Builders of heat exchanger lines for air conditioner plants need a six-axis robot arm on a floor stand, with a gripper for fin stacks, to bolt into their own lines. A stack of loose fins, threaded on three upright needles, is lifted off the press's table and set down, and then its needles are pulled up by as much as 250 mm. Fins slip above 0.25 g. Neither stack nor needles may drop when current or air fails, and needle spacing must change without a fitter.

The hall is dry, with aluminium dust and a film of oil, so the electrical connections at the foot need IP54. The line gives 400 V three-phase and air at 6 bar; the control cabinet stands apart.

We make 400 a year. This is a middle-priced product: cost matters, stoppages matter more. We are a machine shop with a foundry as supplier. We can't heat-treat aluminium, and the volume won't carry permanent moulds.

| Target | Value |
|---|---|
| Payload, gripper included | 80 kg |
| Reach, turning axis to wrist centre | 2,100 mm |
| Heaviest stack | 10 kg |
| Needle diameter | 4 to 10 mm |
| Needle spacing | 340 to 380 mm one side, 170 to 330 mm the other |
| Needle grip above the stack's underside, pull included | 500 to 750 mm |
| Stack's underside above the floor | 900 to 1,100 mm |
| Working sector | full circle |
| Swing of 40° with a stack | 2.5 s |
| Repeatability | 0.1 mm |
| Mass, complete | 900 kg at most |
| Floor under the stand | 750 x 750 mm at most |
| Tool face | ISO 9409-1-80-6-M8 |

---

**A long load on a long arm**

The stack is light, but it sits far out. The gripper has to reach over a table, so I allow 68 kg for it, which leaves 12 kg for the stack. I estimate the gripper's centre of mass at 0.41 m ahead of the wrist's bending axis, J5, and the stack's at 1.28 m. Together they ask (68 × 0.41 + 12 × 1.28) × 9.81, or about 425 N m, of J5, and the same of J4 when the forearm is rolled. This moment, more than the 80 kg, sizes the wrist.

For reach I take a shoulder 150 mm out from the turning axis, a lower arm of 870 mm and a forearm of 1,060 mm set off by 215 mm. Stretched, that gives 150 + 870 + 1,082 = 2,102 mm.

The gripper's flange works about 1,530 mm above the floor. With the base on the floor, the shoulder would be at 400 mm and the level reach at working height only 1,740 mm. A 900 mm pedestal lifts the shoulder to 1,300 mm and gives 2,090 mm. The pedestal is welded from S235, with legs of 120 mm square tube, and its 24 mm top plate is faced after welding, so that the base sits flat.

**Holding it up**

With everything stretched out level, the payload's centre is 2.49 m from J2: 80 × 9.81 × 2.49 = 1,950 N m. The arm's own links add about 1,650 by my estimate, 3,600 in all. The J2 motor gives 28.6 N m × 156 × 0.83 = 3,700 N m continuously. That would hold the arm and leave almost no continuous torque to move it.

A larger drive costs money on every arm, and a counterweight adds mass that J1 must swing. I use a 16 kN gas spring that pushes on a pin 115 mm from the J2 axis. With the arm level its lever is 110 mm, so it takes 1,760 N m and leaves 1,840 to the drive. It stands at dead centre when the arm is upright, and helps on both sides.

J3 has no such help: 80 × 9.81 × 1.62 = 1,270 N m, plus about 540 for forearm and wrist, makes 1,810 against a rating of 1,900. J4 is rated for 490 N m and J5 for 500, against 425. J6's 245 N m would hold the whole 80 kg hung 0.3 m off its axis. J1 needs about 400 of its 1,800 N m for the loaded swing, with an estimated 880 kg m² at 0.45 rad/s².

All six reducers are bought cycloidal units whose angular contact bearings also form the joints; J5 has a support bearing on its far side as well. Every motor has a brake. The fastest runs at 30 × 156 = 4,680 rpm, under its 5,000.

**Iron below, aluminium above**

At 400 a year, sand castings suit the joint housings: welding would leave many pieces to align, and permanent moulds don't pay. Base, column and lower arm are ductile iron, where stiffness counts. Elbow housing, forearm tube, fork and wrist body are A356, because their mass hangs on J2 and J3; the foundry delivers them in T6. The castings mostly have 1.5° of draft from their partings and 3 mm of stock on machined faces.

The lower arm is a hollow box with 18 mm front and rear walls and side walls from 10 mm up, open below and above for the cables.

Motors mounted outside on the J5 axis would stand about 250 mm off the middle. I put the J5 and J6 motors across the fork's root instead, and drive through a toothed belt in each tine. The fork stays 290 mm wide over its covers. The price is two belts with tension rollers, and a bevel pair for J6.

**Turning without winding up the lines**

Power, encoder and tool lines rise through a 90 mm bore in J1, pass the shoulder, climb inside the lower arm and loop over the elbow. Tie bars and brackets on both sides of J1, J2 and J3 keep the bending where it is meant to be. From the elbow, fine-stranded PTFE wires twist along J4. Through J6 I don't want a twisting air hose: a fixed stem carries the tool line to a slip ring with a rotary union on the gripper side.

A fixed J1 stop would cost about 14° each way, for the lug, the buffer and the stop itself. A slider that the column's lug pushes along by 38 mm moves the end to 182° either way, so the full circle is free.

The connector box has one gasket under its three plates and a sealed cable entry on a bulkhead. The drum beside it is only a cable way.

**Taking a stack off its needles**

Jaws alone could hold the needles, but loose fins would slide off them. So three combs go under the stack and three jaws hold the needles above. The jaws open 14 mm, and their V-notches hold 4 to 10 mm. A spring of at least 150 N shuts them and air opens them, so a failure leaves them shut. A reservoir on the gripper opens all three quickly, although the hose through the wrist is only 2 mm.

The middle upright is fixed. The outer two slide on rails by ball screws, so spacing is a program value. Each upper arm climbs its upright by 400 mm. Its screw has a 10 mm lead, which limits a stalled servo to 2π × 0.9 × 0.85 / 0.010 = 480 N. That puts about 220 MPa on the arm's 40 x 3 tube at its hose hole. A 4 mm lead would give 1,200 N and 550 MPa, over the yield of 7075-T6, about 460.

**Putting it together**

The pedestal is welded, faced and anchored. The J1 reducer is screwed under the column, both go down into the pot on the base, and the reducer's fixed side is screwed from below. Then come the J1 and J2 drives, the lower arm and the gas spring, which is pinned empty and charged through a window in its head. The elbow is built on the bench with both its drives; forearm tube and fork follow, then the motor harnesses, the wrist with its belts, the gripper and the tool line. A 260 mm opening in the pedestal's top gives access to the J1 screws and cable ties. Encoder batteries sit behind a cover on the base, and J2 and J3 are zeroed with a gauge pin.

**Against the brief**

- Payload 80 kg: not shown yet. The drive ratings cover it, but J3 has only 5 % left when stretched, and that on estimated masses. Forearm, wrist and gripper have to be weighed, the sum redone and the arm tested; above 1,900 N m, J3 needs a larger reducer.
- Reach: met, 2,102 mm.
- Stack: 12 kg, if the gripper keeps to its 68 kg. Above 70 kg it would miss your 10 kg, so it has to be weighed, and lightened if need be.
- Needle diameter: met, 4 to 10 mm.
- Needle spacing: met, 331 to 391 and 149 to 369 mm.
- Needle grip: met, 442 to 842 mm above the combs, so the 250 mm pull is covered too.
- Stack height above the floor: met with the wrist centre 1,250 mm from the turning axis, with J3 folded by about 123° of its 155°.
- Full circle: met, ±180°.
- Loaded swing: at 3.4 m radius, 40° in 2.5 s gives 0.19 g against 0.25. The sway of arm and gripper isn't in that sum, and has to be measured with a stack before I call it met.
- Repeatability and IP54: to be tested.
- Mass: 800 kg by estimate, to be weighed.
- Floor: met, 640 x 640 mm under the feet.
- Tool face: met in bore, threads and dowel hole; the 126 mm outside isn't the standard's. Will any of your tools locate on the outside? It would need an adapter, which costs payload.
- Failure of current or air: met at rest, with brakes, spring-shut jaws and combs under the stack; in mid-swing only calculated, again without the sway. Brakes that match J1's 1,800 N m would alone stop the stack at 1,800 / 880 × 3.4 = 7 m/s², or 0.7 g, and its fins would slip. So the cabinet has an energy store for amplifiers and brakes, which slows the swing at 0.45 rad/s² before the brakes fall in. From the swing's 0.56 rad/s that takes 1.25 s at the same 0.19 g, though the arm then runs on by up to 20°. I estimate 2 kW for the motors' heat, the brakes and the controls, which makes 2.5 kJ; the store holds 4 kJ. An emergency stop or a fault in the drives still brings the brakes in at once, and then the fins slip. That stays open: the cabinet's emergency stop must slow the swing on the drives before it cuts them off, and for a drive fault the gripper needs a guard that keeps the fins on the combs. Both the stop on the energy store and one by the brakes alone are to be tested.
- Price: not costed.

Three weak spots stay open. The stop buffers take about 50 J each. The stretched arm at full J1 speed carries ½ × 880 × 3.14² = 4,300 J, so they catch it only at a tenth of its speed; above that the controller's limits stop it. For J1 to J3 these are safety-rated, and so are the encoders they read, so that no single fault drives the arm through a stop; that makes the controller and three motors dearer. They watch speed as well as angle: the brakes alone need 3.14² × 880 / (2 × 1,800) = 2.4 rad to halt J1, and its stop stands 2° past its range. The speed they allow therefore falls toward each end: 90° before it, J1 may do at most 2.3 rad/s. I allow the brakes 0.1 s to fall in, so that takes 2.3 × 0.1 + 2.3² × 880 / (2 × 1,800) = 1.52 of the 1.57 rad. Those 3 % hang on an estimated inertia and an assumed brake, so they prove nothing yet. On J2 and J3 the brakes also carry weight. The speeds allowed on all three are to be set by stopping tests before release. The cross drives can push 1,200 N. On a jammed comb that means 1,200 × 970 / 1,800 = 650 MPa in the S235 beam that carries the comb, and even their rated 430 N would bring it to its yield. The controller must therefore hold them to 215 N, which gives 116 MPa; the model still has them at full force. And the forearm swings back only 30° past straight, because of the conduits over the elbow. Does any of your lines need more?

design.py (build123d, millimetres) builds the pieces and their assembly, and ends with product, the parts list, where each made piece names the folder of its shop programs. Its other words: bodies: what moves as one, the first standing still; joins: how the copies of a body hold; joints: a tree, each at 0 in the pose drawn; stops: copies that meet at the end of a range; loops: pins that close a linkage; couples: gears, screws, belts and cables; order: each copy with the way it comes from, and how far; show: about six seconds of the product at work; stands: false if it is held, hung or bolted down; mounted: what a wall, door or bench holds; slings: cloth or cord fast to two bodies; carries: the load of its use; yearly: how many are made in a year; spec: the ratings, loads, sizes and flows of such a product; drives: what moves each axis; tools: tool points with their payload; harnesses: wires and cables with their ends, holds and runs, cut to length. Part 1 of 6:

FILE: design.py
"""Six-axis handling robot, 80 kg and 2100 mm, on its pedestal, with a gripper for fin stacks."""

import math
from collections import defaultdict, namedtuple
from contextlib import contextmanager
from functools import cache
from itertools import groupby

from build123d import *


# Axes
PEDESTAL_H = 900
SHOULDER_X, SHOULDER_Z = 150, 400
ARM_L = 870
FORE_Z, FORE_L = 215, 1060
FLANGE_L = 165
SWING, LEAN, DIP = -20, 14, 46
# Ranges count from the arm upright with the forearm in line. Gas spring and turntable bound J2, and the conduits over the elbow
# the backward swing of J3; the buffers stand a little beyond
J2_RANGE, J3_RANGE, OVERRUN = (-65, 120), (-30, 155), 2
PAYLOAD_KG, GRIPPER_KG = 80, 68
STACK_KG = PAYLOAD_KG - GRIPPER_KG  # on the combs

# Metric screws: pitch, clearance hole, head diameter, hexagon key, counterbore
Metric = namedtuple("Metric", "pitch clear head key sink")
METRIC = {3: Metric(0.5, 3.4, 5.5, 2.5, 6.5), 4: Metric(0.7, 4.5, 7, 3, 8), 5: Metric(0.8, 5.5, 8.5, 4, 10),
          6: Metric(1, 6.6, 10, 5, 11), 8: Metric(1.25, 9, 13, 6, 15), 10: Metric(1.5, 11, 16, 8, 18),
          12: Metric(1.75, 13.5, 18, 10, 20), 16: Metric(2, 18, 24, 14, 26), 20: Metric(2.5, 22, 30, 17, 33)}
STOCK, SKIM, LEAD_IN = 3, 1, 0.8  # on the machined faces of castings, on those of weldments and laser-cut edges, and the chamfer of a seat
DRAFT, PRINT_L = 1.5, 30  # degrees from a casting's parting, and how far a core reaches into the mould
PILOT_PLAY, PRESS, JOURNAL_FIT = 0.06, 0.04, 0.01  # off every spigot, on what is pressed in, and on bearing journals (k6)
SQUEEZE, CORD, THIN_CORD, GASKET_T = 0.2, 2, 1.5, 2  # O-rings and gaskets are drawn at their free size, into what squeezes them
GASKET_GAP = GASKET_T * (1 - SQUEEZE)
DRILL_POINT, HSS_POINT = 140, 118
DOWEL_D, DOWEL_L, MARK_D, MARK_DEPTH, HARD_WASHER = 8, 18, 3, 1.5, (8.4, 16, 1.6)
# A diamond pin clocks what a close pilot or a round dowel centres: on its shank (p6), off its head (e8), and its lands and waist in diameters
DIAMOND_PRESS, DIAMOND_PLAY, DIAMOND_LAND, DIAMOND_WAIST = 0.02, 0.03, 0.2, 0.7

AXES = {"X": Vector(1, 0, 0), "Y": Vector(0, 1, 0), "Z": Vector(0, 0, 1)}
WAYS = {sign + name: axis * (1 if sign == "+" else -1) for name, axis in AXES.items() for sign in "+-"}
ADD, CUT, COMMON = Mode.ADD, Mode.SUBTRACT, Mode.INTERSECT

# A drilled hole: its mouth, the way out of it, what follows the drill, its pitch if that is fine, and the drill's point.
Drilled = namedtuple("Drilled", "at way d depth tap tap_depth sink sink_depth reamed pitch point", defaults=(0, 0, 0, 0, False, 0, DRILL_POINT))
# A milled face, bore or pocket: the side it is cut from, its floor and top, a circle (u, v, d) or corners, and the level of a seat's chamfered mouth.
Milled = namedtuple("Milled", "name way floor top outline mouth", defaults=(None,))


def point(axis, level, u, v):
    """The point (u, v) of the plane square to an axis: (y, z), (x, z) or (x, y)."""
    return Vector(*{"X": (level, u, v), "Y": (u, level, v), "Z": (u, v, level)}[axis[-1]])


def polar(radius, angle, about=(0, 0)):
    return about[0] + radius * math.cos(math.radians(angle)), about[1] + radius * math.sin(math.radians(angle))


def ring(pcd, count, first=0, about=(0, 0)):
    return [polar(pcd / 2, first + 360 * k / count, about) for k in range(count)]


def grid(us, vs):
    return [(u, v) for u in us for v in vs]


def oblong(u0, u1, v0, v1, radius=0):
    return [(u0, v0, radius), (u1, v0, radius), (u1, v1, radius), (u0, v1, radius)]


def sleeve(bore, outside, z0, z1, lead=0):
    """The profile of a plain ring, with lead-in chamfers outside."""
    r = outside / 2
    rim = [(r - lead, z0), (r, z0 + lead), (r, z1 - lead), (r - lead, z1)] if lead else [(r, z0), (r, z1)]
    return [(bore / 2, z0), *rim, (bore / 2, z1)]


def tapped(m, depth, way, level, spots, through=False):
    pitch = METRIC[m].pitch
    tap_depth = depth + (2 * pitch if through else 0)
    return [Drilled(point(way, level, *p), WAYS[way], round(m - pitch, 1), tap_depth + 3 * pitch, m, tap_depth) for p in spots]


def clear(m, depth, way, level, spots, sunk=0):
    return [Drilled(point(way, level, *p), WAYS[way], METRIC[m].clear, depth + 0.5, sink=METRIC[m].sink if sunk else 0, sink_depth=sunk) for p in spots]


def through_tube(m, across, way, spots):
    """The head passes the near wall of a tube and bears on the far one."""
    level = sum(WAYS[way]) * across / 2
    return clear(m, across, way, level, spots) + plain(2 * m, across / 3, way, level, spots)


def plain(d, depth, way, level, spots, reamed=False):
    return [Drilled(point(way, level, *p), WAYS[way], d, depth, reamed=reamed) for p in spots]


def dowel_holes(way, level, spots):
    return plain(DOWEL_D, DOWEL_L / 2 + 1, way, level, spots, True)


def zero_marks(way, level, spots):
    """Drilled dots, which are lined up across a joint to set its encoder."""
    return plain(MARK_D, MARK_DEPTH, way, level, spots)


def ports(depth, way, level, spots):
    """Grease and drain ports M10 x 1, for plugs to DIN 906."""
    return [Drilled(point(way, level, *p), WAYS[way], 9, depth, 10, 11, pitch=1) for p in spots]


def radial_ports(depth, axis, level, about, radius, angles):
    return [ports(depth, "+" + axis, level, [polar(radius, a, about)])[0]._replace(way=point(axis, 0, *polar(1, a))) for a in angles]


def bore_seat(name, way, face, depth, at, d):
    """A seat with a lead-in, in a milled face."""
    return Milled(name, way, face - sum(WAYS[way]) * depth, face, (*at, d), face)


def ring_seat(way, face, at, pilot):
    """The counterbore for a thin O-ring round a pilot."""
    return Milled("O-ring seat", way, face - sum(WAYS[way]) * THIN_CORD * (1 - SQUEEZE), face, (*at, pilot + 4))


# Cycloidal reducers: flange, its thickness, bolt circle, count and thread; body; spigot and its length; carrier, its face
# above the flange's seat, bolt circle, count and thread, and its dowel's place along x; free bore; ratio; rated N m; kg
Reducer = namedtuple("Reducer", "od flange pcd count m body spigot lip carrier length out_pcd out_count out_m dowel bore ratio torque kg")
RV1 = Reducer(294, 22, 272, 16, 10, 250, 244, 8, 214, 91, 170, 12, 12, 85, 102, 33, 1800, 40)
RV2 = Reducer(280, 25, 260, 16, 10, 240, 230, 8, 204, 118, 160, 15, 12, -50, 0, 156, 3700, 42)
RV3 = Reducer(238, 22, 218, 12, 10, 198, 190, 8, 170, 96, 136, 16, 10, 45, 0, 141, 1900, 23)
RV4 = Reducer(190, 16, 174, 12, 8, 156, 150, 6, 128, 70, 84, 12, 8, 55, 60, 45, 490, 10)
RV5 = Reducer(165, 8, 152, 12, 6, 138, 0, 0, 112, 54, 84, 12, 8, 22, 0, 161, 500, 6.6)
RV6 = Reducer(158, 14, 146, 8, 6, 134, 126, 5, 118, 58, 104, 12, 6, 28, 31, 27, 245, 5.5)
REDUCERS = dict(enumerate((RV1, RV2, RV3, RV4, RV5, RV6), 1))
RING_PINS = 40

# Servo motors: frame, flange thickness, bolt circle, thread, pilot; lengths of stator and brake; encoder diameter and length;
# shaft diameter and length; key width and height; end thread; socket diameter; kW; N m; amps of a winding whose back EMF stays under
# 400 V at 5000 rpm; kg
Motor = namedtuple("Motor", "frame flange pcd m pilot stator brake cap cap_l shaft shaft_l key key_h end socket kw torque amps kg")
MAIN_MOTOR = Motor(176, 20, 200, 12, 114.3, 135, 50, 78, 60, 32, 50, 10, 8, 8, 23, 4.5, 28.6, 23, 24)
ELBOW_MOTOR = MAIN_MOTOR._replace(stator=105, kw=3, torque=19.1, amps=15, kg=18)
WRIST_MOTOR = Motor(80, 10, 90, 5, 70, 88, 30, 64, 32, 19, 31, 6, 6, 5, 17, 1.3, 4.1, 3.5, 3.6)
SHAFT_SHOULDER = 5

# Spur stages: module, pinion teeth, wheel teeth, the wheel's faces below the reducer's seat
Stage = namedtuple("Stage", "module pinion wheel near far")
SPUR1, SPUR4, SPUR6 = Stage(2.5, 22, 90, 11, 29), Stage(1.5, 24, 80, 8, 22), Stage(1.25, 20, 60, 6, 16)
CENTRES1, CENTRES4, CENTRES6 = (s.module * (s.pinion + s.wheel) / 2 for s in (SPUR1, SPUR4, SPUR6))
BACKLASH = 0.1

# Cable guide tubes: outside, bore and length; the press seat and its length; the collar behind it, where the tube itself is no shoulder;
# the taper that opens the lip seal, and that seal's outside and width
Guide = namedtuple("Guide", "od bore length seat seat_l collar taper seal seal_w")
GUIDE1, GUIDE4, GUIDE6 = Guide(100, 90, 164, 101, 20, 108, 8, 120, 10), Guide(45, 38, 138, 42, 23, 0, 6, 60, 7), Guide(30, 22, 105, 27, 14, 0, 5, 40, 7)
GUIDE_PRESS, COLLAR_T, SEAL_TAPER = {GUIDE1: 2 * PRESS, GUIDE4: 1.5 * PRESS, GUIDE6: PRESS}, 3, 20

# Wrist belts, HTD 5M
BELT_PITCH, BELT_W, PULLEY_TEETH, PULLEY_L, PULLEY_Y, BELT_AT = 5, 15, 32, 27, 105, 17
PULLEY_R = BELT_PITCH * PULLEY_TEETH / (2 * math.pi) - 0.57
BELT_T, WASHER_T = 1.8, 2.5
# A roller on each belt's back, so far before the driven pulley; its eccentric hub gives 2 mm of belt or takes up 3 mm
ROLLER_D, ROLLER_W, ROLLER_HUB, ROLLER_HUB_L, ROLLER_THROW, ROLLER_AT, ROLLER_DIP, ROLLER_MIDDLE = 40, 18, 26, 24, 7, 115, 28, 11
ROLLER_OFF = PULLEY_R + BELT_T + ROLLER_D / 2 - ROLLER_DIP

# Hard stops of J1 to J3: one size of buffer, two of them side by side on J2. A drive's peak torque puts 11 to 14 MPa on them and
# squeezes them by a fifth. They also catch the arm at a tenth of its speed; the controller's safety-rated limits stop it from full speed
BUFFER_W, BUFFER_L, BUFFER_T, BUFFER_PLATE, BUFFER_PITCH = 42, 54, 20, 3, 28
BUFFER_SPOTS = ring(BUFFER_PITCH, 2, 90)
LUG_TAPER = 4  # of a lug's flanks, and of the seats that face them
Lug = namedtuple("Lug", "angle out half root tip")  # on the lower arm: its radius, and half its width at the root; from y to y
Stop = namedtuple("Stop", "lug about angle sense")  # where the lug stands as it meets, and the way that it goes
GAUGE_D, GAUGE_EAR, GAUGE_GAP = 10, 30, 5  # J2 and J3 are zeroed with a gauge pin through an ear into the lug


def at_stop(stop, out, along):
    return polar(along, stop.angle + 90 * stop.sense, polar(out, stop.angle, stop.about))


def flank_at(lug, y, off=0):
    """How far a lug's flank, or a face so far off it, stands from its middle."""
    return lug.half - (y - lug.root) * math.tan(math.radians(LUG_TAPER)) + off / math.cos(math.radians(LUG_TAPER))


def buffer_seats(stops, count):
    seats = []
    for stop, k in grid(stops, range(count)):
        y = stop.lug.tip + 1 - (k + 0.5) * BUFFER_L
        way = -point("Y", math.tan(math.radians(LUG_TAPER)), *polar(1, stop.angle + 90 * stop.sense))
        seats.append(Plane(point("Y", y, *at_stop(stop, stop.lug.out, flank_at(stop.lug, y, BUFFER_T))), x_dir=point("Y", 0, *polar(1, stop.angle)), z_dir=way))
    return seats


def buffer_holes(seats):
    return [h._replace(at=s.from_local_coords(h.at), way=s.z_dir) for s in seats for h in tapped(5, 11, "+Z", 0, BUFFER_SPOTS)]


def case_spots(rv, about=(0, 0)):
    return ring(rv.pcd, rv.count, 0 if rv in (RV3, RV4) else 180 / rv.count, about)


def carrier_spots(rv, about=(0, 0), turn=0):
    """The carrier's screws; those of the shoulder stand in three groups between the crankshafts."""
    if rv is RV2:
        return [polar(rv.out_pcd / 2, turn + 20 * k, about) for k in range(18) if k % 6]
    return ring(rv.out_pcd, rv.out_count, 180 / rv.out_count, about)


def carrier_holes(rv):
    if rv is RV5:
        return clear(rv.out_m, rv.length, "-Z", 0, carrier_spots(rv), 9)
    return tapped(rv.out_m, 2 * rv.out_m + 2, "+Z", rv.length, carrier_spots(rv))


def shaft_end(motor):
    return tapped(motor.end, 2 * motor.end + 6, "+Z", motor.shaft_l, [(0, 0)])


def motor_sockets(motor):
    """The mouths of a motor's power and encoder sockets, and the way their plugs come out."""
    if motor is WRIST_MOTOR:
        return [(53, y, -42) for y in (-15, 15)], "-Z"
    return [(92, y, -motor.stator - motor.brake - 24) for y in (-17, 17)], "+X"


# Slotted bars on posts that the harnesses are tied to, with three lanes each
BAR_L, BAR_W, BAR_T, BAR_PITCH, LANE, TIE_PITCH, SHORT_POST, LONG_POST = 118, 22, 4, 44, 42, 16, 12, 64

# Base, from the middle of its underside
DRUM_D, DRUM_H, DRUM_BORE, FOOT_H = 376, 135, 320, 25
FOOT_SPOTS = grid((-170, 170), (-130, 130)) + grid((-130, 130), (-170, 170))
BOX_X, BOX_FRONT, BOX_Y0, BOX_Y1, BOX_H = -275, -194, -122, 252, 158
PORT_Y, PORT_W, PORT_H = -203, 146, 84
PANEL_SEAM, PANEL_YS = 117, (-108, -3, 102)
PANEL_SPOTS = grid(PANEL_YS, (14,)) + grid(PANEL_YS[::2], (62, PANEL_SEAM - 8))
BLANK_SPOTS = grid(PANEL_YS, (144,)) + grid(PANEL_YS[::2], (PANEL_SEAM + 9,))
BATTERY_SPOTS = grid((126, 238), (14, 144))
PORT_SPOTS = grid((-63, 63), (16, 70))
BASE_FLOOR, ZERO_X, EARTH_AT, EARTH_Y = 12, 192, (-120, 13), -197
LUG_HOLE, LUG_W, LUG_T, LUG_L, LUG_BARREL, LOCK_WASHER_T = 6.5, 11, 1, 16, 5.6, 0.7  # earth lug DIN 46234 6-6 and its washer DIN 6798 A 6.4
# J1 trailing stop: the column's zero lug pushes a slider along the connector box until its buffer meets a cast horn, 182 degrees either way
ZERO_LUG_W, ZERO_LUG_XS, ZERO_LUG_Z = 32, (188, 204), 148
SLIDER_W, NOSE_W, SLIDER_TRAVEL, SLIDER_PLAY, TRACK_Z = 70, 30, 38, 0.2, 165
SLIDER_XS, SLIDER_ZS, TONGUE_X, TAIL_X = (-259, -189), (121, 176), -206, -249
TRACK_XS, TRACK_Y, HORN_T = (BOX_X - 0.2, BOX_FRONT - 4.5), SLIDER_TRAVEL + SLIDER_W / 2 + BUFFER_T, 26
LIP_Z, GROOVE_Z = ZERO_LUG_Z - 3, SLIDER_ZS[0] - 0.05
SLIDER_CUTS = [*[Milled("nose", "+X", TONGUE_X, SLIDER_XS[1], oblong(*sorted((side * NOSE_W / 2, side * (SLIDER_W / 2 + 12))), SLIDER_ZS[0] - 12, SLIDER_ZS[1] + 12, 10)) for side in (-1, 1)],
               Milled("nose", "+X", TONGUE_X, SLIDER_XS[1], oblong(-NOSE_W, NOSE_W, SLIDER_ZS[0] - 12, ZERO_LUG_Z - 1, 10)),
               Milled("tail", "+Z", TRACK_Z - SLIDER_PLAY, SLIDER_ZS[1], oblong(TAIL_X - 24, TAIL_X, -SLIDER_W, SLIDER_W, 10))]
SEATS1 = [Plane(((TAIL_X + TONGUE_X) / 2, side * SLIDER_W / 2, sum(SLIDER_ZS) / 2), x_dir=AXES["X"], z_dir=(0, side, 0)) for side in (-1, 1)]
KEEPER_SPOTS = grid((-266,), (-54, -18, 18, 54))
# The connector box is shut off from the drum, which is only a cable way and drains through the pedestal: a gasket lies under its
# three plates, and the harnesses leave it through a split entry frame on a bulkhead
BOX_FACE, BULKHEAD_XS, ENTRY_Z, ENTRY_W, ENTRY_H, ENTRY_T = BOX_X + GASKET_GAP, (-190, -180), 35, 140, 40, 16
BOX_WINDOWS = [oblong(-98, 92, 24, 102, 10), oblong(134, 230, 24, 134, 10)]
ENTRY_SPOTS, ENTRY_BORES = grid((-63, 63), (ENTRY_Z,)), (11.4, 9.8, 13)
BASE_CUTS = [Milled("underside", "-Z", 0, -8, oblong(-295, 215, -220, 265, 10)),
             Milled("pot face", "+Z", DRUM_H, DRUM_H + 8, (0, 0, 380)),
             bore_seat("pot seat", "+Z", DRUM_H, 24, (0, 0), DRUM_BORE),
             Milled("slider track", "+Z", TRACK_Z, SLIDER_ZS[1] + 1, oblong(TRACK_XS[0] - 12, TAIL_X, -TRACK_Y, TRACK_Y, 10)),
             Milled("slider groove", "+Z", GROOVE_Z, SLIDER_ZS[1] + 1, oblong(SLIDER_XS[0] - SLIDER_PLAY, TONGUE_X + SLIDER_PLAY, -TRACK_Y, TRACK_Y, 9.5)),
             *[Milled("horn face", "+Z", GROOVE_Z, SLIDER_ZS[1] + 1, oblong(TONGUE_X - 22, TONGUE_X + 30, *sorted((side * (TRACK_Y - BUFFER_T), side * TRACK_Y)), 9.5)) for side in (-1, 1)],
             *[Milled("bolt seat", "+Z", FOOT_H, FOOT_H + 4, (x, y, 34)) for x, y in FOOT_SPOTS],
             Milled("earth seat", "-Y", EARTH_Y, EARTH_Y - 12, oblong(-156, -96, -12, FOOT_H + 12, 10)),
             Milled("connector face", "-X", BOX_FACE, BOX_X - 12, oblong(BOX_Y0 - 12, BOX_Y1 + 12, -12, SLIDER_ZS[1] + 12, 10)),
             Milled("port face", "-Y", PORT_Y, PORT_Y - 12, oblong(-86, 86, -12, PORT_H + 12, 10))]
POT_SPOTS = ring(346, 16, 0)
BASE_DOWELS, POT_DOWEL = ring(340, 2, 45), ring(346, 1, 34)
TOOLING_D, TOOLING_RECESS = 9, 6  # holes that hold the iron castings on their fixtures, with room for a screw's head
BASE_TOOLING_SPOTS = grid((-150, 150), (-150, 150))
BASE_TOOLING = plain(TOOLING_D, FOOT_H, "+Z", FOOT_H + 2, BASE_TOOLING_SPOTS)
BASE_RECESSES = [h._replace(point=HSS_POINT) for h in plain(16, STOCK + TOOLING_RECESS, "-Z", -STOCK, BASE_TOOLING_SPOTS)]
BASE_HOLES = {"feet": plain(18, FOOT_H + 1, "+Z", FOOT_H, FOOT_SPOTS), "pot": tapped(10, 20, "+Z", DRUM_H, POT_SPOTS),
              "dowels": dowel_holes("-Z", 0, BASE_DOWELS), "pot dowel": dowel_holes("+Z", DRUM_H, POT_DOWEL),
              "keeper": tapped(5, 11, "+Z", TRACK_Z, KEEPER_SPOTS), "zero": zero_marks("+X", ZERO_X + 11, [(0, DRUM_H - 10)]),
              "panel": tapped(5, 8, "-X", BOX_FACE, PANEL_SPOTS), "blank": tapped(5, 8, "-X", BOX_FACE, BLANK_SPOTS), "battery": tapped(5, 8, "-X", BOX_FACE, BATTERY_SPOTS),
              "entry": tapped(5, BULKHEAD_XS[1] - BULKHEAD_XS[0], "-X", BULKHEAD_XS[0], ENTRY_SPOTS, True),
              "port": tapped(5, 10, "-Y", PORT_Y, PORT_SPOTS), "earth": tapped(6, 11, "-Y", EARTH_Y, [EARTH_AT])}

# Reducer pot, in the base's coordinates
COLUMN_Z = 167
POT_FLOOR = COLUMN_Z - RV1.length
POT_Z, POT_TOP, POT_NOTCH, POT_D = 56, 162, 148, 372
POT_R = (DRUM_BORE - 0.3) / 2
POT_PROFILE = [(GUIDE1.seat / 2 + LEAD_IN, POT_Z), (152, POT_Z), (156, POT_Z + 4), (156, DRUM_H - 22), (POT_R, DRUM_H - 18), (POT_R, DRUM_H), (POT_D / 2, DRUM_H),
               (POT_D / 2, POT_TOP - 3), (POT_D / 2 - 3, POT_TOP), (149, POT_TOP), (149, 122), (140, 104), (140, POT_FLOOR + 4),
               (RV1.carrier / 2 + LEAD_IN, POT_FLOOR + 4), (RV1.carrier / 2, POT_FLOOR + 4 - LEAD_IN), (RV1.carrier / 2, POT_FLOOR),
               (GUIDE1.seat / 2, POT_FLOOR), (GUIDE1.seat / 2, POT_Z + LEAD_IN)]
POT_NOTCHES = [Milled("screw notch", "+Z", POT_NOTCH, POT_TOP + 1, (x, y, 34)) for x, y in ring(358, 16, 0)]
POT_TOOLING = plain(6.6, POT_TOP - DRUM_H + 1, "+Z", POT_TOP, ring(346, 4, 11.25))
POT_HOLES = {"rim": clear(10, POT_NOTCH - DRUM_H, "+Z", POT_NOTCH, POT_SPOTS), "carrier": clear(12, POT_FLOOR - POT_Z, "-Z", POT_Z, carrier_spots(RV1), 5),
             "dowels": dowel_holes("-Z", DRUM_H, POT_DOWEL), "J1 dowel": dowel_holes("+Z", POT_FLOOR, [(RV1.dowel, 0)]),
             "rear bar": tapped(6, 13, "-Z", POT_Z, ring(BAR_PITCH, 2, -90, (-120, 0))), "side bar": tapped(6, 13, "-Z", POT_Z, ring(BAR_PITCH, 2, 180, (-11, -120)))}

# Column, from the J1 axis on the base's underside, x forward
TABLE_D, TABLE_Z0, TABLE_Z = 400, 180, 212
SHOULDER = (SHOULDER_X, SHOULDER_Z)
MOTOR1_ANGLE, MOTOR1_Z = 126, 238
MOTOR1_AT = polar(CENTRES1, MOTOR1_ANGLE)
MOTOR1_SPOTS = ring(MAIN_MOTOR.pcd, 4, MOTOR1_ANGLE + 45, MOTOR1_AT)
MOTOR1_PADS = [(MOTOR1_AT, 146), *[(p, 20) for p in MOTOR1_SPOTS]]
WALL_Y0, WALL_Y1, WALL_R = RV2.length, 160, 142
ANCHOR, SPRING_Y, PIN_FACE, PIN_D, PIN_L, PIN_PCD = (-220, 320), -92, -172, 25, 150, 56
CRANK_R, CRANK_ANGLE = 115, 12
CRANK = polar(CRANK_R, CRANK_ANGLE)
LUG2, LUG3 = Lug(27, 162, 30, -3, 112), Lug(-118, 165, 24, -124, -59)
STOPS2 = [Stop(LUG2, SHOULDER, LUG2.angle - end + sense * OVERRUN, sense) for end, sense in zip(J2_RANGE, (1, -1))]
SEATS2, GAUGE2 = buffer_seats(STOPS2, 2), polar(LUG2.out, LUG2.angle, SHOULDER)  # the gauge fits with the lower arm upright
WALL_MID = 138  # where the two cores meet that form the shoulder wall
# The wall's neck carries arm and gas spring: it is thicker between the buttress's ribs, and its toe sweeps into the J1 motor's plinth
WALL_NECK_Y, BUTTRESS_X, PLINTH_Z, TOOTH_FOOT = 180, 56, MOTOR1_Z - 2, 16
WALL_TOE = [(-12, TABLE_Z - 1), (60, TABLE_Z - 1), (60, 272), (46, 264, 12), (40, PLINTH_Z, 20), (-12, PLINTH_Z)]
TOE_ENDS = ((76, 9), (WALL_Y1 - 4, 0.5))  # y, and how far the toe has drawn back there
PINION_ROOM, PINION_WALL, GEAR_ROOM_Z = 68, 8, COLUMN_Z + 32
NOTCH_Z, RIM_NOTCH = TABLE_Z - 8, [(-64, -220), (35, -220), (35, -190), (10, -190), (10, -152, 12), (-64, -152, 12)]
PAD_Y, PAD_X = -194, 86
TABLE_BAR_SPOTS = ring(BAR_PITCH, 2, 180, (-42, -84))
DRESS_X, DRESS_Y = 35, -186
DRESS_SPOTS = grid((DRESS_X - 10, DRESS_X + 10), (-160,))
MOTOR_BRACKET_AT = (48, 183)
MOTOR_BRACKET_SPOTS = [(MOTOR_BRACKET_AT[0] + DRESS_Y - y, MOTOR_BRACKET_AT[1] + x - DRESS_X) for x, y in DRESS_SPOTS]
COLUMN_CUTS = [Milled("reducer face", "-Z", COLUMN_Z, COLUMN_Z - 8, (0, 0, 366)),
               bore_seat("reducer seat", "-Z", COLUMN_Z, RV1.lip + 1, (0, 0), RV1.spigot),
               Milled("seal face", "-Z", TABLE_Z - GUIDE1.seal_w, GEAR_ROOM_Z - 1, (0, 0, GUIDE1.seal + 9)),
               bore_seat("seal seat", "-Z", TABLE_Z - GUIDE1.seal_w, GUIDE1.seal_w, (0, 0), GUIDE1.seal),
               *[Milled("J1 motor pad", "+Z", MOTOR1_Z, MOTOR1_Z + 6, (*p, d + 2)) for p, d in MOTOR1_PADS],
               Milled("J1 motor seat", "+Z", MOTOR1_Z - 6, MOTOR1_Z, (*MOTOR1_AT, MAIN_MOTOR.pilot)),
               ring_seat("+Z", MOTOR1_Z, MOTOR1_AT, MAIN_MOTOR.pilot),
               Milled("pinion room", "+Z", COLUMN_Z + 5, MOTOR1_Z - 6, (*MOTOR1_AT, PINION_ROOM)),
               Milled("J2 reducer face", "-Y", WALL_Y0, WALL_Y0 - 6, (*SHOULDER, RV2.od + 6)),
               bore_seat("J2 reducer seat", "-Y", WALL_Y0, RV2.lip + 1, SHOULDER, RV2.spigot),
               Milled("spring pin face", "-Y", PIN_FACE, PIN_FACE - 6, (*ANCHOR, 80)),
               *[Milled("lifting pad", "-Y", PAD_Y, PAD_Y - 8, oblong(x - 24, x + 24, 170, 226, 10)) for x in (-PAD_X, PAD_X)],
               Milled("J2 motor face", "+Y", WALL_Y1, WALL_Y1 + 6, (*SHOULDER, 240)),
               ring_seat("+Y", WALL_Y1, SHOULDER, MAIN_MOTOR.pilot),
               Milled("J2 motor seat", "-Y", WALL_Y1 + 4, WALL_Y0 + RV2.lip, (*SHOULDER, MAIN_MOTOR.pilot))]
COLUMN_TOOLING = plain(TOOLING_D, TABLE_Z - TABLE_Z0 + 1, "+Z", TABLE_Z, [(-180, -4), (180, 40), (-12, 194)]) + plain(TOOLING_D, NOTCH_Z - TABLE_Z0 + 1, "+Z", NOTCH_Z, [(-30, -176)])
COLUMN_HOLES = {"J1": tapped(10, 16, "-Z", COLUMN_Z, [p for p in case_spots(RV1) if math.dist(p, MOTOR1_AT) > 45]),
                "motor 1": tapped(12, 23, "+Z", MOTOR1_Z, MOTOR1_SPOTS),
                "J2": tapped(10, 23, "-Y", WALL_Y0, case_spots(RV2, SHOULDER)),
                "motor 2": tapped(12, 23, "+Y", WALL_Y1, ring(MAIN_MOTOR.pcd, 4, 45, SHOULDER)),
                "pin": plain(PIN_D, 162, "-Y", PIN_FACE, [ANCHOR], True), "pin flange": tapped(5, 12, "-Y", PIN_FACE, ring(PIN_PCD, 6, 0, ANCHOR)),
                "pads": tapped(10, 16, "-Y", PAD_Y, grid((-PAD_X, PAD_X), (190, 207))),
                "buffers": buffer_holes(SEATS2), "dress": tapped(6, 14, "+Z", TABLE_Z, DRESS_SPOTS + MOTOR_BRACKET_SPOTS),
                "bar": tapped(6, 14, "+Z", TABLE_Z + SHORT_POST, TABLE_BAR_SPOTS),
                "gauge": plain(GAUGE_D, GAUGE_EAR + 2, "+Y", LUG2.tip + GAUGE_GAP + GAUGE_EAR, [GAUGE2], True), "zero": zero_marks("+X", ZERO_LUG_XS[1] - 0.5, [(0, ZERO_LUG_Z + 6)]),
                "grease": ports(15, "+Z", TABLE_Z, [(-86, -18), (50, -80)]) + ports(35, "+Y", WALL_Y1, ring(208, 2, 0, SHOULDER))}

# Lower arm, from J2 on the reducer's face, z toward J3
HUB_R, HEAD_R, ARM_WALL, ARM_CHORD = 140, 150, 10, 18  # side walls, and front and rear walls
HEAD, HEAD_Y, HEAD_FACE, HUB_FACE = (0, ARM_L), -114, -146, -32
ARM_PARTING = -140
ARM_ROWS = [(-4, -136, 154, -171, -7, 28), (70, -126, 164, -174, -7, 28), (140, -112, 154, -179, -7, 28), (205, -101, 139, -185, -9, 28), (300, -97, 120, -196, -24, 22),
            (420, -110, 92, -212, -59, 12), (540, -123, 70, -228, -97, 10), (630, -131, 68, -238, -118, 10), (715, -138, 82, -239, -124, 10), (785, -144, 111, -225, -124, 10),
            (850, -146, 140, -201, -124, 10), (910, -140, 140, -176, -124, 10), (955, -118, 118, -159, -124, 10), (985, -90, 90, -147, -124, 10)]  # z, rear, front, near, far, far wall
ARCH = [(-175, -175, 20), (185, -175, 20), (185, 0), (126, 0), (92, 40), (90, 96, 80), (69, 170, 200), (53, 323, 50), (-59, 323, 50), (-53, 214, 4), (-97, 258), (-175, 258, 20)]
# The rear chord runs on to the hub as a rib beside the gas spring, and sweeps into the rear wall round the spring's shroud
RIB_Y, RIB_SWEEP = -44, 48
RIB = [(-190, 40), (-126, 40), (-86, 86), (-54, 130, 30), (-54, 270), (-190, 270)]
SCOOP = [(-137, 900, 60), (-128, 672, 90), (30, 682, 80), (88, 770, 100), (118, 810), (175, 800), (175, 1045, 20), (-60, 1045), (-94, 976, 100)]
ARM_BARS = [(0, 272, -62), (-30, 716, HEAD_FACE)]  # middle of each tie bar and the face that its posts stand on
ARM_BAR_SPOTS = [[(x + s * BAR_PITCH / 2, z) for s in (-1, 1)] for x, z, _ in ARM_BARS]
HEAD_COVER_D, HEAD_COVER_PCD, HUB_COVER_D, HUB_COVER_T, HUB_COVER_SPOTS = 256, 242, 200, 2, ring(186, 3, 62)
ARM_PILOTS, PILOT_L = {"J2": ((0, 0), 0, RV2), "J3": (HEAD, HEAD_Y, RV3)}, 4
EAR_YS = (SPRING_Y - 26, SPRING_Y + 26)
EYE_ROOM = [(120, -10), (155, -10), (143, 13, 20), (143, 44, 20), (120, 70)]  # cast between the ears, for the spring's eye and shank with J2 fully forward
ARM_CUTS = [*[Milled(name + " pilot face", "+Y", y + PILOT_L, y + 10, (*at, rv.carrier + 26)) for name, (at, y, rv) in ARM_PILOTS.items()],
            *[bore_seat(name + " carrier seat", "+Y", y + PILOT_L, PILOT_L, at, rv.carrier) for name, (at, y, rv) in ARM_PILOTS.items()],
            Milled("cover seat", "-Y", HEAD_FACE, HEAD_FACE - 6, (*HEAD, HEAD_COVER_D + 2)),
            Milled("spring pin face", "-Y", PIN_FACE, PIN_FACE - 8, (*CRANK, 84)),
            *[Milled("post seat", "-Y", y, y - 6, (*p, 24)) for (_, _, y), spots in zip(ARM_BARS, ARM_BAR_SPOTS) for p in spots]]
ARM_HOLES = {"J2": clear(12, -HUB_FACE, "-Y", HUB_FACE, carrier_spots(RV2, turn=CRANK_ANGLE), 12),
             "J3": clear(10, HEAD_Y - HEAD_FACE, "-Y", HEAD_FACE, carrier_spots(RV3, HEAD), 11),
             "cover": tapped(5, 10, "-Y", HEAD_FACE, ring(HEAD_COVER_PCD, 4, 45, HEAD)), "hub cover": tapped(5, 10, "-Y", HUB_FACE, HUB_COVER_SPOTS),
             "J2 dowel": dowel_holes("+Y", 0, [polar(RV2.dowel, CRANK_ANGLE)]), "J3 dowel": dowel_holes("+Y", HEAD_Y, [(RV3.dowel, ARM_L)]),
             "gauges": [h for lug, at in ((LUG2, (0, 0)), (LUG3, HEAD)) for h in plain(GAUGE_D, 14, "+Y", lug.tip, [polar(lug.out, lug.angle, at)], True)],
             "pin": plain(PIN_D, PIN_L + 4, "-Y", PIN_FACE, [CRANK], True), "pin flange": tapped(5, 12, "-Y", PIN_FACE, ring(PIN_PCD, 6, 0, CRANK)),
             "lower bar": tapped(6, 14, "-Y", ARM_BARS[0][2], ARM_BAR_SPOTS[0]), "upper bar": tapped(6, 14, "-Y", ARM_BARS[1][2], ARM_BAR_SPOTS[1])}

# Elbow housing, from J3 in the forearm's plane, x along the forearm
BARREL_R, ELBOW_NEAR = 138, -100
SEAT3_Y, MOTOR3_Y = HEAD_Y + RV3.length, 24
J4_AT, NOSE_R, NOSE_X, SEAT4_X, SEAL4_X, MOTOR4_X = (0, FORE_Z), 110, 338, 275, 238, 227
MOTOR4_AT = (CENTRES4, FORE_Z)
TUB_FLOOR, TUB_WALL, ELBOW_PAD_Y, TUB_BAR = 140, 10, -112, (90, -15)
TUB_SIDE = [(-73, 100), (134, -4), (161, 90, 50), (235, 108, 10), (235, 318, 10), (130, 312, 60), (30, 252, 60), (-73, 252, 12)]
TUB_ROOM = [(-63, TUB_FLOOR - 3, 12), (MOTOR4_X - STOCK, TUB_FLOOR - 3, 22), (MOTOR4_X - STOCK, 350, 12), (22, 350, 12), (22, 242, 8), (-63, 242, 12)]
HAUNCH = [(70, 0), (70, MOTOR3_Y - 5), (100, MOTOR3_Y - 5, 80), (206, 70), (206, 0)]  # the nose's belly runs back along the tub's floor
GUSSET_AT, GUSSET_CORE = (125, 89), 32  # a round core lightens the gusset under the haunch
SIDE_COVER_SPOTS = grid((104, 180), (160, 240))
ELBOW_BAR, VALVE_SPOTS = (126, 272), grid((254, 304), (290,))
STOPS3 = [Stop(LUG3, (0, 0), LUG3.angle + end + sense * OVERRUN - 90, sense) for end, sense in zip(J3_RANGE, (-1, 1))]
SEATS3 = buffer_seats(STOPS3, 1)
GAUGE3_ANGLE = LUG3.angle + 135 - 90  # with J3 at 135 degrees
ELBOW_CUTS = [Milled("J3 reducer face", "-Y", SEAT3_Y, SEAT3_Y - 6, (0, 0, RV3.od + 4)),
              bore_seat("J3 reducer seat", "-Y", SEAT3_Y, RV3.lip + 1, (0, 0), RV3.spigot),
              Milled("equipment pads", "-Y", ELBOW_PAD_Y, ELBOW_PAD_Y - 6, oblong(206, 332, 180, 320, 10)),
              Milled("J3 motor face", "+Y", MOTOR3_Y, MOTOR3_Y + 6, oblong(-94, 94, -94, 94, 20)),
              ring_seat("+Y", MOTOR3_Y, (0, 0), ELBOW_MOTOR.pilot),
              Milled("J3 motor seat", "-Y", MOTOR3_Y + 4, SEAT3_Y + RV3.lip, (0, 0, ELBOW_MOTOR.pilot)),
              Milled("nose", "+X", NOSE_X, NOSE_X + 8, (*J4_AT, 2 * NOSE_R + 10)),
              Milled("J4 reducer face", "+X", SEAT4_X, SEAT4_X + 6, (*J4_AT, RV4.od + 4)),
              bore_seat("J4 reducer seat", "+X", SEAT4_X, RV4.lip + 1, J4_AT, RV4.spigot),
              Milled("seal face", "+X", SEAL4_X + 9, SEAL4_X + 14, (*J4_AT, GUIDE4.seal + 10)),
              bore_seat("seal seat", "+X", SEAL4_X + 9, 9, J4_AT, GUIDE4.seal),
              Milled("J4 motor face", "-X", MOTOR4_X, MOTOR4_X - 10, oblong(34, 130, FORE_Z - 50, FORE_Z + 50, 10)),
              Milled("J4 motor seat", "-X", MOTOR4_X + 4, MOTOR4_X, (*MOTOR4_AT, WRIST_MOTOR.pilot)),
              ring_seat("-X", MOTOR4_X, MOTOR4_AT, WRIST_MOTOR.pilot),
              Milled("pinion room", "-X", SEAT4_X - 5, MOTOR4_X + 4, (*MOTOR4_AT, 44))]
ELBOW_HOLES = {"J3": tapped(10, 21, "-Y", SEAT3_Y, case_spots(RV3)), "motor 3": tapped(12, 23, "+Y", MOTOR3_Y, ring(ELBOW_MOTOR.pcd, 4, 45)),
               "J4": tapped(8, 17, "+X", SEAT4_X, [p for p in case_spots(RV4, J4_AT) if math.dist(p, MOTOR4_AT) > 35]),
               "motor 4": tapped(5, 12, "-X", MOTOR4_X, ring(WRIST_MOTOR.pcd, 4, 45, MOTOR4_AT)),
               "pad": tapped(8, 8, "-Y", ELBOW_PAD_Y, grid((230, 262), (203, 233))), "bracket": tapped(8, 16, "-Y", ELBOW_PAD_Y, VALVE_SPOTS),
               "cover": tapped(5, TUB_WALL, "-Y", ELBOW_NEAR, SIDE_COVER_SPOTS, True), "buffers": buffer_holes(SEATS3),
               "gauge": plain(GAUGE_D, 2 - LUG3.tip - GAUGE_GAP, "-Y", LUG3.tip + GAUGE_GAP, [polar(LUG3.out, GAUGE3_ANGLE)], True),
               "zero": zero_marks("-Y", -NOSE_R, [(NOSE_X - 6, FORE_Z), *grid((304,), (FORE_Z - 7, FORE_Z + 7))]),
               "bar": tapped(6, TUB_WALL, "-Y", ELBOW_NEAR, [(ELBOW_BAR[0] + s * BAR_PITCH / 2, ELBOW_BAR[1]) for s in (-1, 1)], True),
               "tub bar": tapped(6, 14, "+Z", TUB_FLOOR, ring(BAR_PITCH, 2, -90, TUB_BAR)),
               "grease": ports(76, "-Y", ELBOW_NEAR - 2, [(258, 156)]) + radial_ports(42, "X", 258, J4_AT, NOSE_R, (-45,))
               + radial_ports(86, "Y", -7, (0, 0), BARREL_R + 2, (165, 255))}

# Forearm tube and fork, on the J4 axis, x from J3
TUBE_X0, TUBE_SEAT, TUBE_WEB, TUBE_X1 = 341, SEAT4_X + RV4.length, 365, 555
NECK_D, NECK_PILOT, NECK_WEB = 170, 110, 575
NECK_SPOTS, NECK_DOWEL, CROTCH_HOLE = ring(124, 12), ring(140, 1, 15), 142  # a straight driver reaches the neck's screws through the crotch
TUBE_SKIN = [(112, TUBE_X0 - STOCK), (111, 380, 6), (92, 400, 30), (NECK_D / 2, TUBE_X1 + STOCK)]
TUBE_ROOM = [(47, TUBE_X1 + STOCK), (47, 526, 4), (76, 512, 12), (81, TUBE_WEB + STOCK, 14), (19, TUBE_WEB + STOCK), (19, TUBE_X0 - STOCK)]
TUBE_CUTS = [Milled("rear face", "-X", TUBE_X0, TUBE_X0 - 6, (0, 0, 232)),
             bore_seat("carrier seat", "-X", TUBE_X0, TUBE_SEAT - TUBE_X0, (0, 0), RV4.carrier),
             bore_seat("tube seat", "-X", TUBE_SEAT, GUIDE4.seat_l + 1, (0, 0), GUIDE4.seat),
             Milled("front face", "+X", TUBE_X1, TUBE_X1 + 10, (0, 0, NECK_D + 8)),
             bore_seat("ring seat", "+X", TUBE_X1, 6, (0, 0), NECK_PILOT),
             Milled("bore", "+X", 520, TUBE_X1 - 6, (0, 0, 105))]


def in_tube(x, angle, depth):
    """A small radial hole in the tube's tapered skin."""
    (r0, x0, *_), (r1, x1, *_) = next(pair for pair in zip(TUBE_SKIN, TUBE_SKIN[1:]) if x < pair[1][1])
    return Drilled(point("X", x, *polar(r0 + (r1 - r0) * (x - MARK_D / 2 - x0) / (x1 - x0), angle)), point("X", 0, *polar(1, angle)), MARK_D, depth, point=HSS_POINT)


TUBE_HOLES = {"carrier": clear(8, TUBE_WEB + STOCK - TUBE_SEAT, "-X", TUBE_SEAT, carrier_spots(RV4)), "fork": tapped(8, 21, "+X", TUBE_X1, NECK_SPOTS),
              "J4 dowel": dowel_holes("-X", TUBE_SEAT, [(RV4.dowel, 0)]), "neck dowel": dowel_holes("+X", TUBE_X1, NECK_DOWEL),
              "zero": [in_tube(TUBE_X0 + 6, 90, MARK_DEPTH), in_tube(361, 86, MARK_DEPTH), in_tube(361, 94, MARK_DEPTH)],
              "rivets": [in_tube(x, 114, 5) for x in (415, 461)]}  # for a warning plate
TUBE_SPOT_FACES = [h._replace(sink=20) for h in clear(8, STOCK, "+X", TUBE_WEB + STOCK, carrier_spots(RV4), STOCK)]
NECK_END = TUBE_X1 - STOCK - 2
NECK_ROWS = [(NECK_END - 1, 170, 170, 84), (574, 170, 170, 84), (596, 178, 169, 83), (618, 204, 168, 66), (640, 224, 167, 40), (662, 228, 166, 32)]  # x, width, height, corner
ROOT_W, ROOT_H, ROOT_X = 234, 170, 646
ROOT_TOP, CROTCH_X, TINE_IN, TINE_OUT = 87, 850, 82, 142
TINE_X, TINE_TIP, TINE_END, TINE_RIM = 670, 49, 96, 10
MOTOR5_X, MOTOR6_X, MOTOR_SEAT, BELT_FLOOR, TINE_SEAT = 692.5, 788, 100, 110, 92
SEAT5_Y, CASE_DOWEL = -96, (6, 16)  # the J5 reducer's screws have 2 d of thread in the tine, and two diamond pins keep its zero
WRIST_MOTORS, MOTOR_PAD = (("-Y", -1, MOTOR5_X), ("+Y", 1, MOTOR6_X)), 102
HATCH_X0, HATCH_X1, HATCH_W, FORK_BRIDGE, FORK_LANE = 628, 848, 230, (604, 20), 24
HATCH_SPOTS = grid((655, 738, 821), (-108, 108))
HATCH_FACE, TINE_FACE, CROTCH_FACE = (cover - GASKET_GAP for cover in (ROOT_TOP, TINE_OUT, CROTCH_X))
ROLLER_SPOT, ROLLER_SEAT = (FORE_L - ROLLER_AT, -ROLLER_OFF), PULLEY_Y + BELT_AT - ROLLER_MIDDLE
ROLLER_PIVOT, ROLLER_BOSS = polar(ROLLER_THROW, 0, ROLLER_SPOT), 44
TINE_SPOTS = [polar(TINE_TIP - 5, a, (TINE_X, 0)) for a in (97, 180, 263)] + [polar(TINE_END - 5, a, (FORE_L, 0)) for a in (-97, 0, 97)] + grid((858,), (-67, 67))
CROTCH_SPOTS = ring(152, 6, 30)
SUPPORT_BEARING = (80, 100, 10)
FORK_CUTS = [Milled("neck", "-X", TUBE_X1, TUBE_X1 - 6, (0, 0, NECK_D + 10)),
             bore_seat("ring seat", "-X", TUBE_X1, 6, (0, 0), NECK_PILOT),
             Milled("screw seat", "-X", NECK_WEB + STOCK + 1, NECK_WEB, (0, 0, 144)),
             *[Milled("cover face", way, s * TINE_FACE, s * (TINE_OUT + 6), oblong(610, 1169, -108, 108, 10)) for way, s in (("-Y", -1), ("+Y", 1))],
             Milled("J5 reducer face", "-Y", SEAT5_Y, SEAT5_Y - 6, (FORE_L, 0, RV5.od + 2)),
             Milled("J5 reducer seat", "-Y", 1 - TINE_IN, SEAT5_Y, (FORE_L, 0, RV5.body)),
             ring_seat("-Y", SEAT5_Y, (FORE_L, 0), RV5.body),
             *[Milled("roller seat", way, s * ROLLER_SEAT, s * (ROLLER_SEAT + 6), (*ROLLER_PIVOT, ROLLER_BOSS + 3)) for way, s, _ in WRIST_MOTORS],
             Milled("hatch face", "+Z", HATCH_FACE, HATCH_FACE + 6, oblong(HATCH_X0 - 2, HATCH_X1 + 12, -HATCH_W / 2 - 2, HATCH_W / 2 + 2, 12)),
             Milled("bearing face", "+Y", TINE_SEAT, TINE_SEAT + 6, (FORE_L, 0, 120)),
             bore_seat("bearing seat", "+Y", TINE_SEAT, TINE_SEAT - TINE_IN + 1, (FORE_L, 0), SUPPORT_BEARING[1]),
             *[Milled("motor pilot", way, s * (MOTOR_SEAT - 3), s * (BELT_FLOOR + 1), (x, 0, WRIST_MOTOR.pilot)) for way, s, x in WRIST_MOTORS],
             *[Milled("motor seat", way, s * (MOTOR_SEAT - 6), s * MOTOR_SEAT, (x, 0, MOTOR_PAD + 6)) for way, s, x in WRIST_MOTORS]]
FORK_HOLES = {"neck": clear(8, NECK_WEB - TUBE_X1, "-X", TUBE_X1, NECK_SPOTS), "hatch": tapped(5, 12, "+Z", HATCH_FACE, HATCH_SPOTS),
              "dowel": dowel_holes("-X", TUBE_X1, NECK_DOWEL), "zero": zero_marks("+Y", TINE_SEAT, [(FORE_L + 55, 0)]),
              "near cover": tapped(4, 10, "-Y", -TINE_FACE, TINE_SPOTS), "far cover": tapped(4, 10, "+Y", TINE_FACE, TINE_SPOTS),
              **{"roller " + way: tapped(6, 14, way, s * ROLLER_SEAT, [ROLLER_PIVOT]) for way, s, _ in WRIST_MOTORS},
              "J5": tapped(6, -SEAT5_Y - TINE_IN, "-Y", SEAT5_Y, case_spots(RV5, (FORE_L, 0)), True),
              "J5 dowels": plain(CASE_DOWEL[0], CASE_DOWEL[1] / 2 + 1, "-Y", SEAT5_Y, ring(RV5.pcd, 2, 0, (FORE_L, 0)), True),
              "motor 5": tapped(5, 10, "-Y", -BELT_FLOOR, ring(WRIST_MOTOR.pcd, 4, 45, (MOTOR5_X, 0)), True),
              "motor 6": tapped(5, 10, "+Y", BELT_FLOOR, ring(WRIST_MOTOR.pcd, 4, 45, (MOTOR6_X, 0)), True),
              "driver 5": plain(9, 12, "+Y", BELT_FLOOR, ring(WRIST_MOTOR.pcd, 4, 45, (MOTOR5_X, 0))),
              "driver 6": plain(9, 12, "-Y", -BELT_FLOOR, ring(WRIST_MOTOR.pcd, 4, 45, (MOTOR6_X, 0))),
              "crotch": tapped(4, 8.5, "+X", CROTCH_FACE, CROTCH_SPOTS)}
FORK_DRAINS = ports(17, "-Z", -ROOT_H / 2, grid((680, 810), (-62, 62)))  # they also hold the casting on its fixture
HOOD_H, HOOD_WALL = 36, 5
HOOD_CUTS = [Milled("flange", "-Z", ROOT_TOP, ROOT_TOP - 6, oblong(HATCH_X0 - 6, HATCH_X1 + 6, -122, 122, 10))]
HOOD_HOLES = clear(5, HOOD_WALL + 1, "-Z", ROOT_TOP, HATCH_SPOTS)

# Wrist body, from the wrist centre, x toward the flange
CHEEK_Y, CASING_Y, SEAT6_X, WRIST_PORT_X = RV5.length - RV5.flange + SEAT5_Y, 79, 86, -43
MITRE_MODULE, MITRE_TEETH, MITRE_FACE, MITRE_NOSE, MITRE_BACK, MITRE_BORE, HUB_D = 1.5, 24, 8, 13, 31, 12, 27
SHAFT_BEARING, CLIP_GROOVE = (20, 42, 12), (44.5, 1.85)  # 6004, DIN 472
CLIP_X = MITRE_BACK + 2 * SHAFT_BEARING[2]
HUB_SEAL = (28, 37, 4)  # runs on the hub of the cross shaft's mitre gear, and keeps the grease from the belt
TRUNNION_PILOT, TRUNNION_FLOAT, TRUNNION_SPOTS = 52, 0.3, ring(68, 4, 45)  # the support bearing centres the trunnion before its screws are tightened

# The stem holds the slip ring's shaft still through the J6 guide tube: its ends and shoulder; bore, seat and outside; its flat's height and length
STEM_XS, STEM_BORE, STEM_SEAT, STEM_D, STEM_FLAT = (40, 50, FLANGE_L + 13), 14, 18, 20, (8.5, 12)
# The wrist line bends with J5 over the two horns of a funnel
HORN_R, HORN_X, FUNNEL_W, FUNNEL_GRIP = 25, STEM_XS[0] - 11, 36, 8
HORN_Z = HORN_R + STEM_BORE / 2
FUNNEL_SPOTS = [(side * 11, side * HORN_Z) for side in (-1, 1)]
WRIST_CUTS = [Milled("reducer relief", "-Y", CHEEK_Y - PILOT_L, -82, (0, 0, RV5.body + 6)),
              bore_seat("carrier seat", "-Y", CHEEK_Y - PILOT_L, PILOT_L, (0, 0), RV5.carrier),
              Milled("trunnion face", "+Y", CASING_Y, CASING_Y + 6, (0, 0, 92)),
              Milled("mitre room", "+Y", 29, CASING_Y, (0, 0, TRUNNION_PILOT)),
              ring_seat("+Y", CASING_Y, (0, 0), TRUNNION_PILOT),
              Milled("J6 reducer face", "+X", SEAT6_X, SEAT6_X + 6, (0, 0, RV6.od + 8)),
              bore_seat("J6 reducer seat", "+X", SEAT6_X, RV6.lip + 1, (0, 0), RV6.spigot),
              Milled("gear room", "+X", 67, SEAT6_X - RV6.lip - 1, (0, 0, 84)),
              bore_seat("seal seat", "+X", 67, 8, (0, 0), GUIDE6.seal),
              Milled("cable way", "+X", STEM_XS[1], 59, (0, 0, GUIDE6.od + 3)),
              Milled("funnel seat", "-X", STEM_XS[0], STEM_XS[0] - 8, oblong(-FUNNEL_W / 2 - 2, FUNNEL_W / 2 + 2, -62, 62, 10)),
              Milled("bearing seat", "+X", MITRE_BACK, SEAT6_X, (CENTRES6, 0, SHAFT_BEARING[1])),
              Milled("mitre way", "+X", 12, MITRE_BACK, (CENTRES6, 0, 39)),
              Milled("circlip groove", "+X", CLIP_X, CLIP_X + CLIP_GROOVE[1], (CENTRES6, 0, CLIP_GROOVE[0]))]
WRIST_HOLES = {"J5": tapped(8, 17, "-Y", CHEEK_Y, carrier_spots(RV5)), "J6": tapped(6, 13, "+X", SEAT6_X, case_spots(RV6)),
               "trunnion": tapped(5, 13, "+Y", CASING_Y, TRUNNION_SPOTS), "funnel": tapped(4, 10, "-X", STEM_XS[0], FUNNEL_SPOTS),
               "stem": plain(STEM_SEAT, STEM_XS[1] - STEM_XS[0] + 8, "+X", STEM_XS[1], [(0, 0)], True),
               "J5 dowel": dowel_holes("-Y", CHEEK_Y, [(RV5.dowel, 0)]), "zero": zero_marks("+Z", RV6.od / 2, [(SEAT6_X - 4, 0)]),
               "grease": ports(21, "-X", WRIST_PORT_X, [(CENTRES6, 0)]) + radial_ports(39, "X", 73, (0, 0), RV6.od / 2, (90, 270))}

# Flat and bent pieces: outline or middle line, the axis it is drawn along, from and to, thickness if bent, holes, windows
Sheet = namedtuple("Sheet", "outline axis start end bent holes windows", defaults=(0, (), ()))

# Pedestal, from the J1 axis on the floor
TOP_X, TOP_W, TOP_T, LEG, LEG_WALL, LEG_PITCH, BEAM, BEAM_WALL, SOLE, SOLE_T = -40, 570, 24, 120, 6, 420, 70, 5, 220, 20
LEG_L, BEAM_L, LOW_BEAM_Z = PEDESTAL_H - TOP_T - SOLE_T, LEG_PITCH - LEG, 140
BEAM_AT, BEAM_LEVELS = LEG_PITCH / 2 + 13, (LOW_BEAM_Z, PEDESTAL_H - TOP_T - BEAM / 2)
TOP_HOLES, TOP_DOWELS = tapped(16, TOP_T, "+Z", 0, FOOT_SPOTS, True), dowel_holes("+Z", 0, BASE_DOWELS)
PEDESTAL_TOP = Sheet(oblong(TOP_X - TOP_W / 2, TOP_X + TOP_W / 2, -TOP_W / 2, TOP_W / 2, 15), "Z", -TOP_T, 0, holes=TOP_HOLES + TOP_DOWELS,
                     windows=[(0, 0, 260)])  # a hand reaches the J1 reducer's screws and the cable ties from below
PEDESTAL_FOOT = Sheet(oblong(-SOLE / 2, SOLE / 2, -SOLE / 2, SOLE / 2, 15), "Z", 0, SOLE_T, holes=clear(20, SOLE_T, "+Z", SOLE_T, grid((-84, 84), (-84, 84))))
DUCT_W, DUCT_D, DUCT_T, DUCT_SCREWS, DUCT_TIES = 150, 56, 1.5, 92, 700
DUCT_X = TOP_X - BEAM_AT - BEAM / 2
BEAM_HOLES = tapped(5, BEAM_WALL, "-X", -BEAM / 2, grid((-DUCT_SCREWS, DUCT_SCREWS), (-18,)), True)
DUCT = Sheet([(-DUCT_T / 2, -106), (-DUCT_T / 2, -DUCT_W / 2), (-DUCT_D, -DUCT_W / 2), (-DUCT_D, DUCT_W / 2), (-DUCT_T / 2, DUCT_W / 2), (-DUCT_T / 2, 106)],
             "Z", 60, BEAM_LEVELS[1] - 8, DUCT_T, clear(5, DUCT_T, "-X", -DUCT_T, grid((-DUCT_SCREWS, DUCT_SCREWS), [z - 18 for z in BEAM_LEVELS]))
             + plain(5, 2, "-X", -DUCT_D - DUCT_T / 2, grid((-64, -40, -19, 7, 33, 59), (DUCT_TIES,))))  # holes for cable ties

# Covers of the base; the connectors are heavy-duty size 10B
PANEL_T, SOCKET_Z, SOCKET_YS, HOOD_L = 4, 66, (-62, -4, 54), 104
SOCKET_SPOTS = grid((-16, 16), (-41.5, 41.5))
PANEL_THREADS = tapped(4, PANEL_T, "-X", BOX_X - PANEL_T, [(y + u, SOCKET_Z + v) for y in SOCKET_YS for u, v in SOCKET_SPOTS], True)
PANEL = Sheet(oblong(-116, 112, 4, PANEL_SEAM, 4), "X", BOX_X - PANEL_T, BOX_X, holes=clear(5, PANEL_T, "-X", BOX_X - PANEL_T, PANEL_SPOTS) + PANEL_THREADS,
              windows=[oblong(y - 17.5, y + 17.5, SOCKET_Z - 32, SOCKET_Z + 32, 2) for y in SOCKET_YS])
BLANK_PLATE = Sheet(oblong(-116, 112, PANEL_SEAM + 0.5, 154, 4), "X", BOX_X - PANEL_T, BOX_X, holes=clear(5, PANEL_T, "-X", BOX_X - PANEL_T, BLANK_SPOTS))
BOARD_AT, BOARD_W, BOARD_H, BOARD_T, BOARD_POST = (182, 82), 84, 80, 1.6, 6
BOARD_SPOTS, BOARD_HOLE = grid((-37, 37), (-35, 35)), 3.2
CELL_YS = (20, 1)
HOLDER_PEGS = [(s * 23.25, y - s * 6) for y in CELL_YS for s in (-1, 1)]
BOARD_THREADS = tapped(3, PANEL_T, "+X", BOX_X, [(BOARD_AT[0] + u, BOARD_AT[1] + v) for u, v in BOARD_SPOTS], True)
BATTERY_COVER = Sheet(oblong(116, 247, 4, 154, 4), "X", BOX_X - PANEL_T, BOX_X, holes=clear(5, PANEL_T, "-X", BOX_X - PANEL_T, BATTERY_SPOTS) + BOARD_THREADS)
PORT_X, COVER_T = 31, 3
PORT_COVER = Sheet([(-71, 8, 3), (PORT_X - 23, 8), (PORT_X - 23, 71, 3), (PORT_X + 23, 71, 3), (PORT_X + 23, 8), (71, 8, 3), (71, 81, 3), (-71, 81, 3)],
                   "Y", PORT_Y - COVER_T, PORT_Y, holes=clear(5, COVER_T, "-Y", PORT_Y - COVER_T, PORT_SPOTS))
KEEPER = Sheet(oblong(BOX_FACE + 1, TAIL_X - 1, 12 - TRACK_Y, TRACK_Y - 12, 3), "Z", TRACK_Z, TRACK_Z + COVER_T, holes=clear(5, COVER_T, "+Z", TRACK_Z + COVER_T, KEEPER_SPOTS))
BOX_GASKET = Sheet(oblong(-116, 247, 4, 154, 4), "X", BOX_X, BOX_X + GASKET_T, windows=BOX_WINDOWS,
                   holes=clear(5, GASKET_T, "-X", BOX_X, PANEL_SPOTS + BLANK_SPOTS + BATTERY_SPOTS))

# Cable brackets
TIE_SLOTS = (-TIE_PITCH / 2, TIE_PITCH / 2)
TIE_BAR = Sheet(oblong(-BAR_L / 2, BAR_L / 2, -BAR_W / 2, BAR_W / 2, 5), "Z", 0, BAR_T, holes=clear(6, BAR_T, "+Z", BAR_T, ring(BAR_PITCH, 2)),
                windows=[oblong(x + s - 2.25, x + s + 2.25, -6.5, 6.5, 1) for x, s in grid((-LANE, 0, LANE), TIE_SLOTS)])
DRESS_LANES = (243, 280, 317)
DRESS_BRACKET = Sheet([(-148, TABLE_Z + 2), (DRESS_Y, TABLE_Z + 2), (DRESS_Y, 336)], "X", DRESS_X - 20, DRESS_X + 20, BAR_T,
                      clear(6, BAR_T, "+Z", TABLE_Z + BAR_T, DRESS_SPOTS) + plain(7, BAR_T + 1, "-Y", DRESS_Y - BAR_T / 2, [(DRESS_X, z + s) for z, s in grid(DRESS_LANES, TIE_SLOTS)]))
MOUNT_H, GROMMET_L = 5, 64

# Covers and boxes of the upper arm
SIDE_COVER = Sheet(oblong(95, 189, 151, 249, 8), "Y", ELBOW_NEAR - COVER_T, ELBOW_NEAR, holes=clear(5, COVER_T, "-Y", ELBOW_NEAR - COVER_T, SIDE_COVER_SPOTS))
SHELF_Z, SHELF_Y = 388, 66
VALVE_BOX, COUPLER_BOX = (214, 354, -96, 4, SHELF_Z, SHELF_Z + 34), (285, 425, SHELF_Y, SHELF_Y + 44, 316, 368)
VALVE_SOCKETS, VALVE_FITTINGS = (-69, -45, -8), (-88, -26)  # push-in fittings for the air, in and out
FITTING_D, HOSE_D, WRIST_HOSE_D = 11, 4, 2  # the wrist's hose is thin enough to twist with J4
VALVE_THREADS = tapped(4, BAR_T, "+Z", SHELF_Z, [(250, -86), (320, -26)], True)
COUPLER_THREADS = tapped(4, BAR_T, "+Y", SHELF_Y, [(296, 338), (322, 358)], True)
VALVE_BRACKET = Sheet([(ELBOW_PAD_Y - 2, 268), (ELBOW_PAD_Y - 2, SHELF_Z - 2), (SHELF_Y - 2, SHELF_Z - 2), (SHELF_Y - 2, 326)], "X", 236, 334, BAR_T,
                      clear(8, BAR_T, "-Y", ELBOW_PAD_Y - BAR_T, VALVE_SPOTS) + VALVE_THREADS + COUPLER_THREADS)
HOOD_GASKET = Sheet(oblong(HATCH_X0, HATCH_X1, -HATCH_W / 2, HATCH_W / 2, 22), "Z", ROOT_TOP - GASKET_T, ROOT_TOP, holes=clear(5, GASKET_T, "+Z", ROOT_TOP, HATCH_SPOTS),
                    windows=[oblong(HATCH_X0 + 14, CROTCH_X - 14, -MOTOR_SEAT - 1, MOTOR_SEAT + 1, 4)])
CROTCH_COVER = Sheet((0, 0, 162), "X", CROTCH_X, CROTCH_X + COVER_T, holes=clear(4, COVER_T, "+X", CROTCH_X + COVER_T, CROTCH_SPOTS), windows=[(0, 0, 22)])
CROTCH_GASKET = Sheet((0, 0, 162), "X", CROTCH_X - GASKET_T, CROTCH_X, holes=clear(4, GASKET_T, "+X", CROTCH_X, CROTCH_SPOTS), windows=[(0, 0, CROTCH_HOLE)])
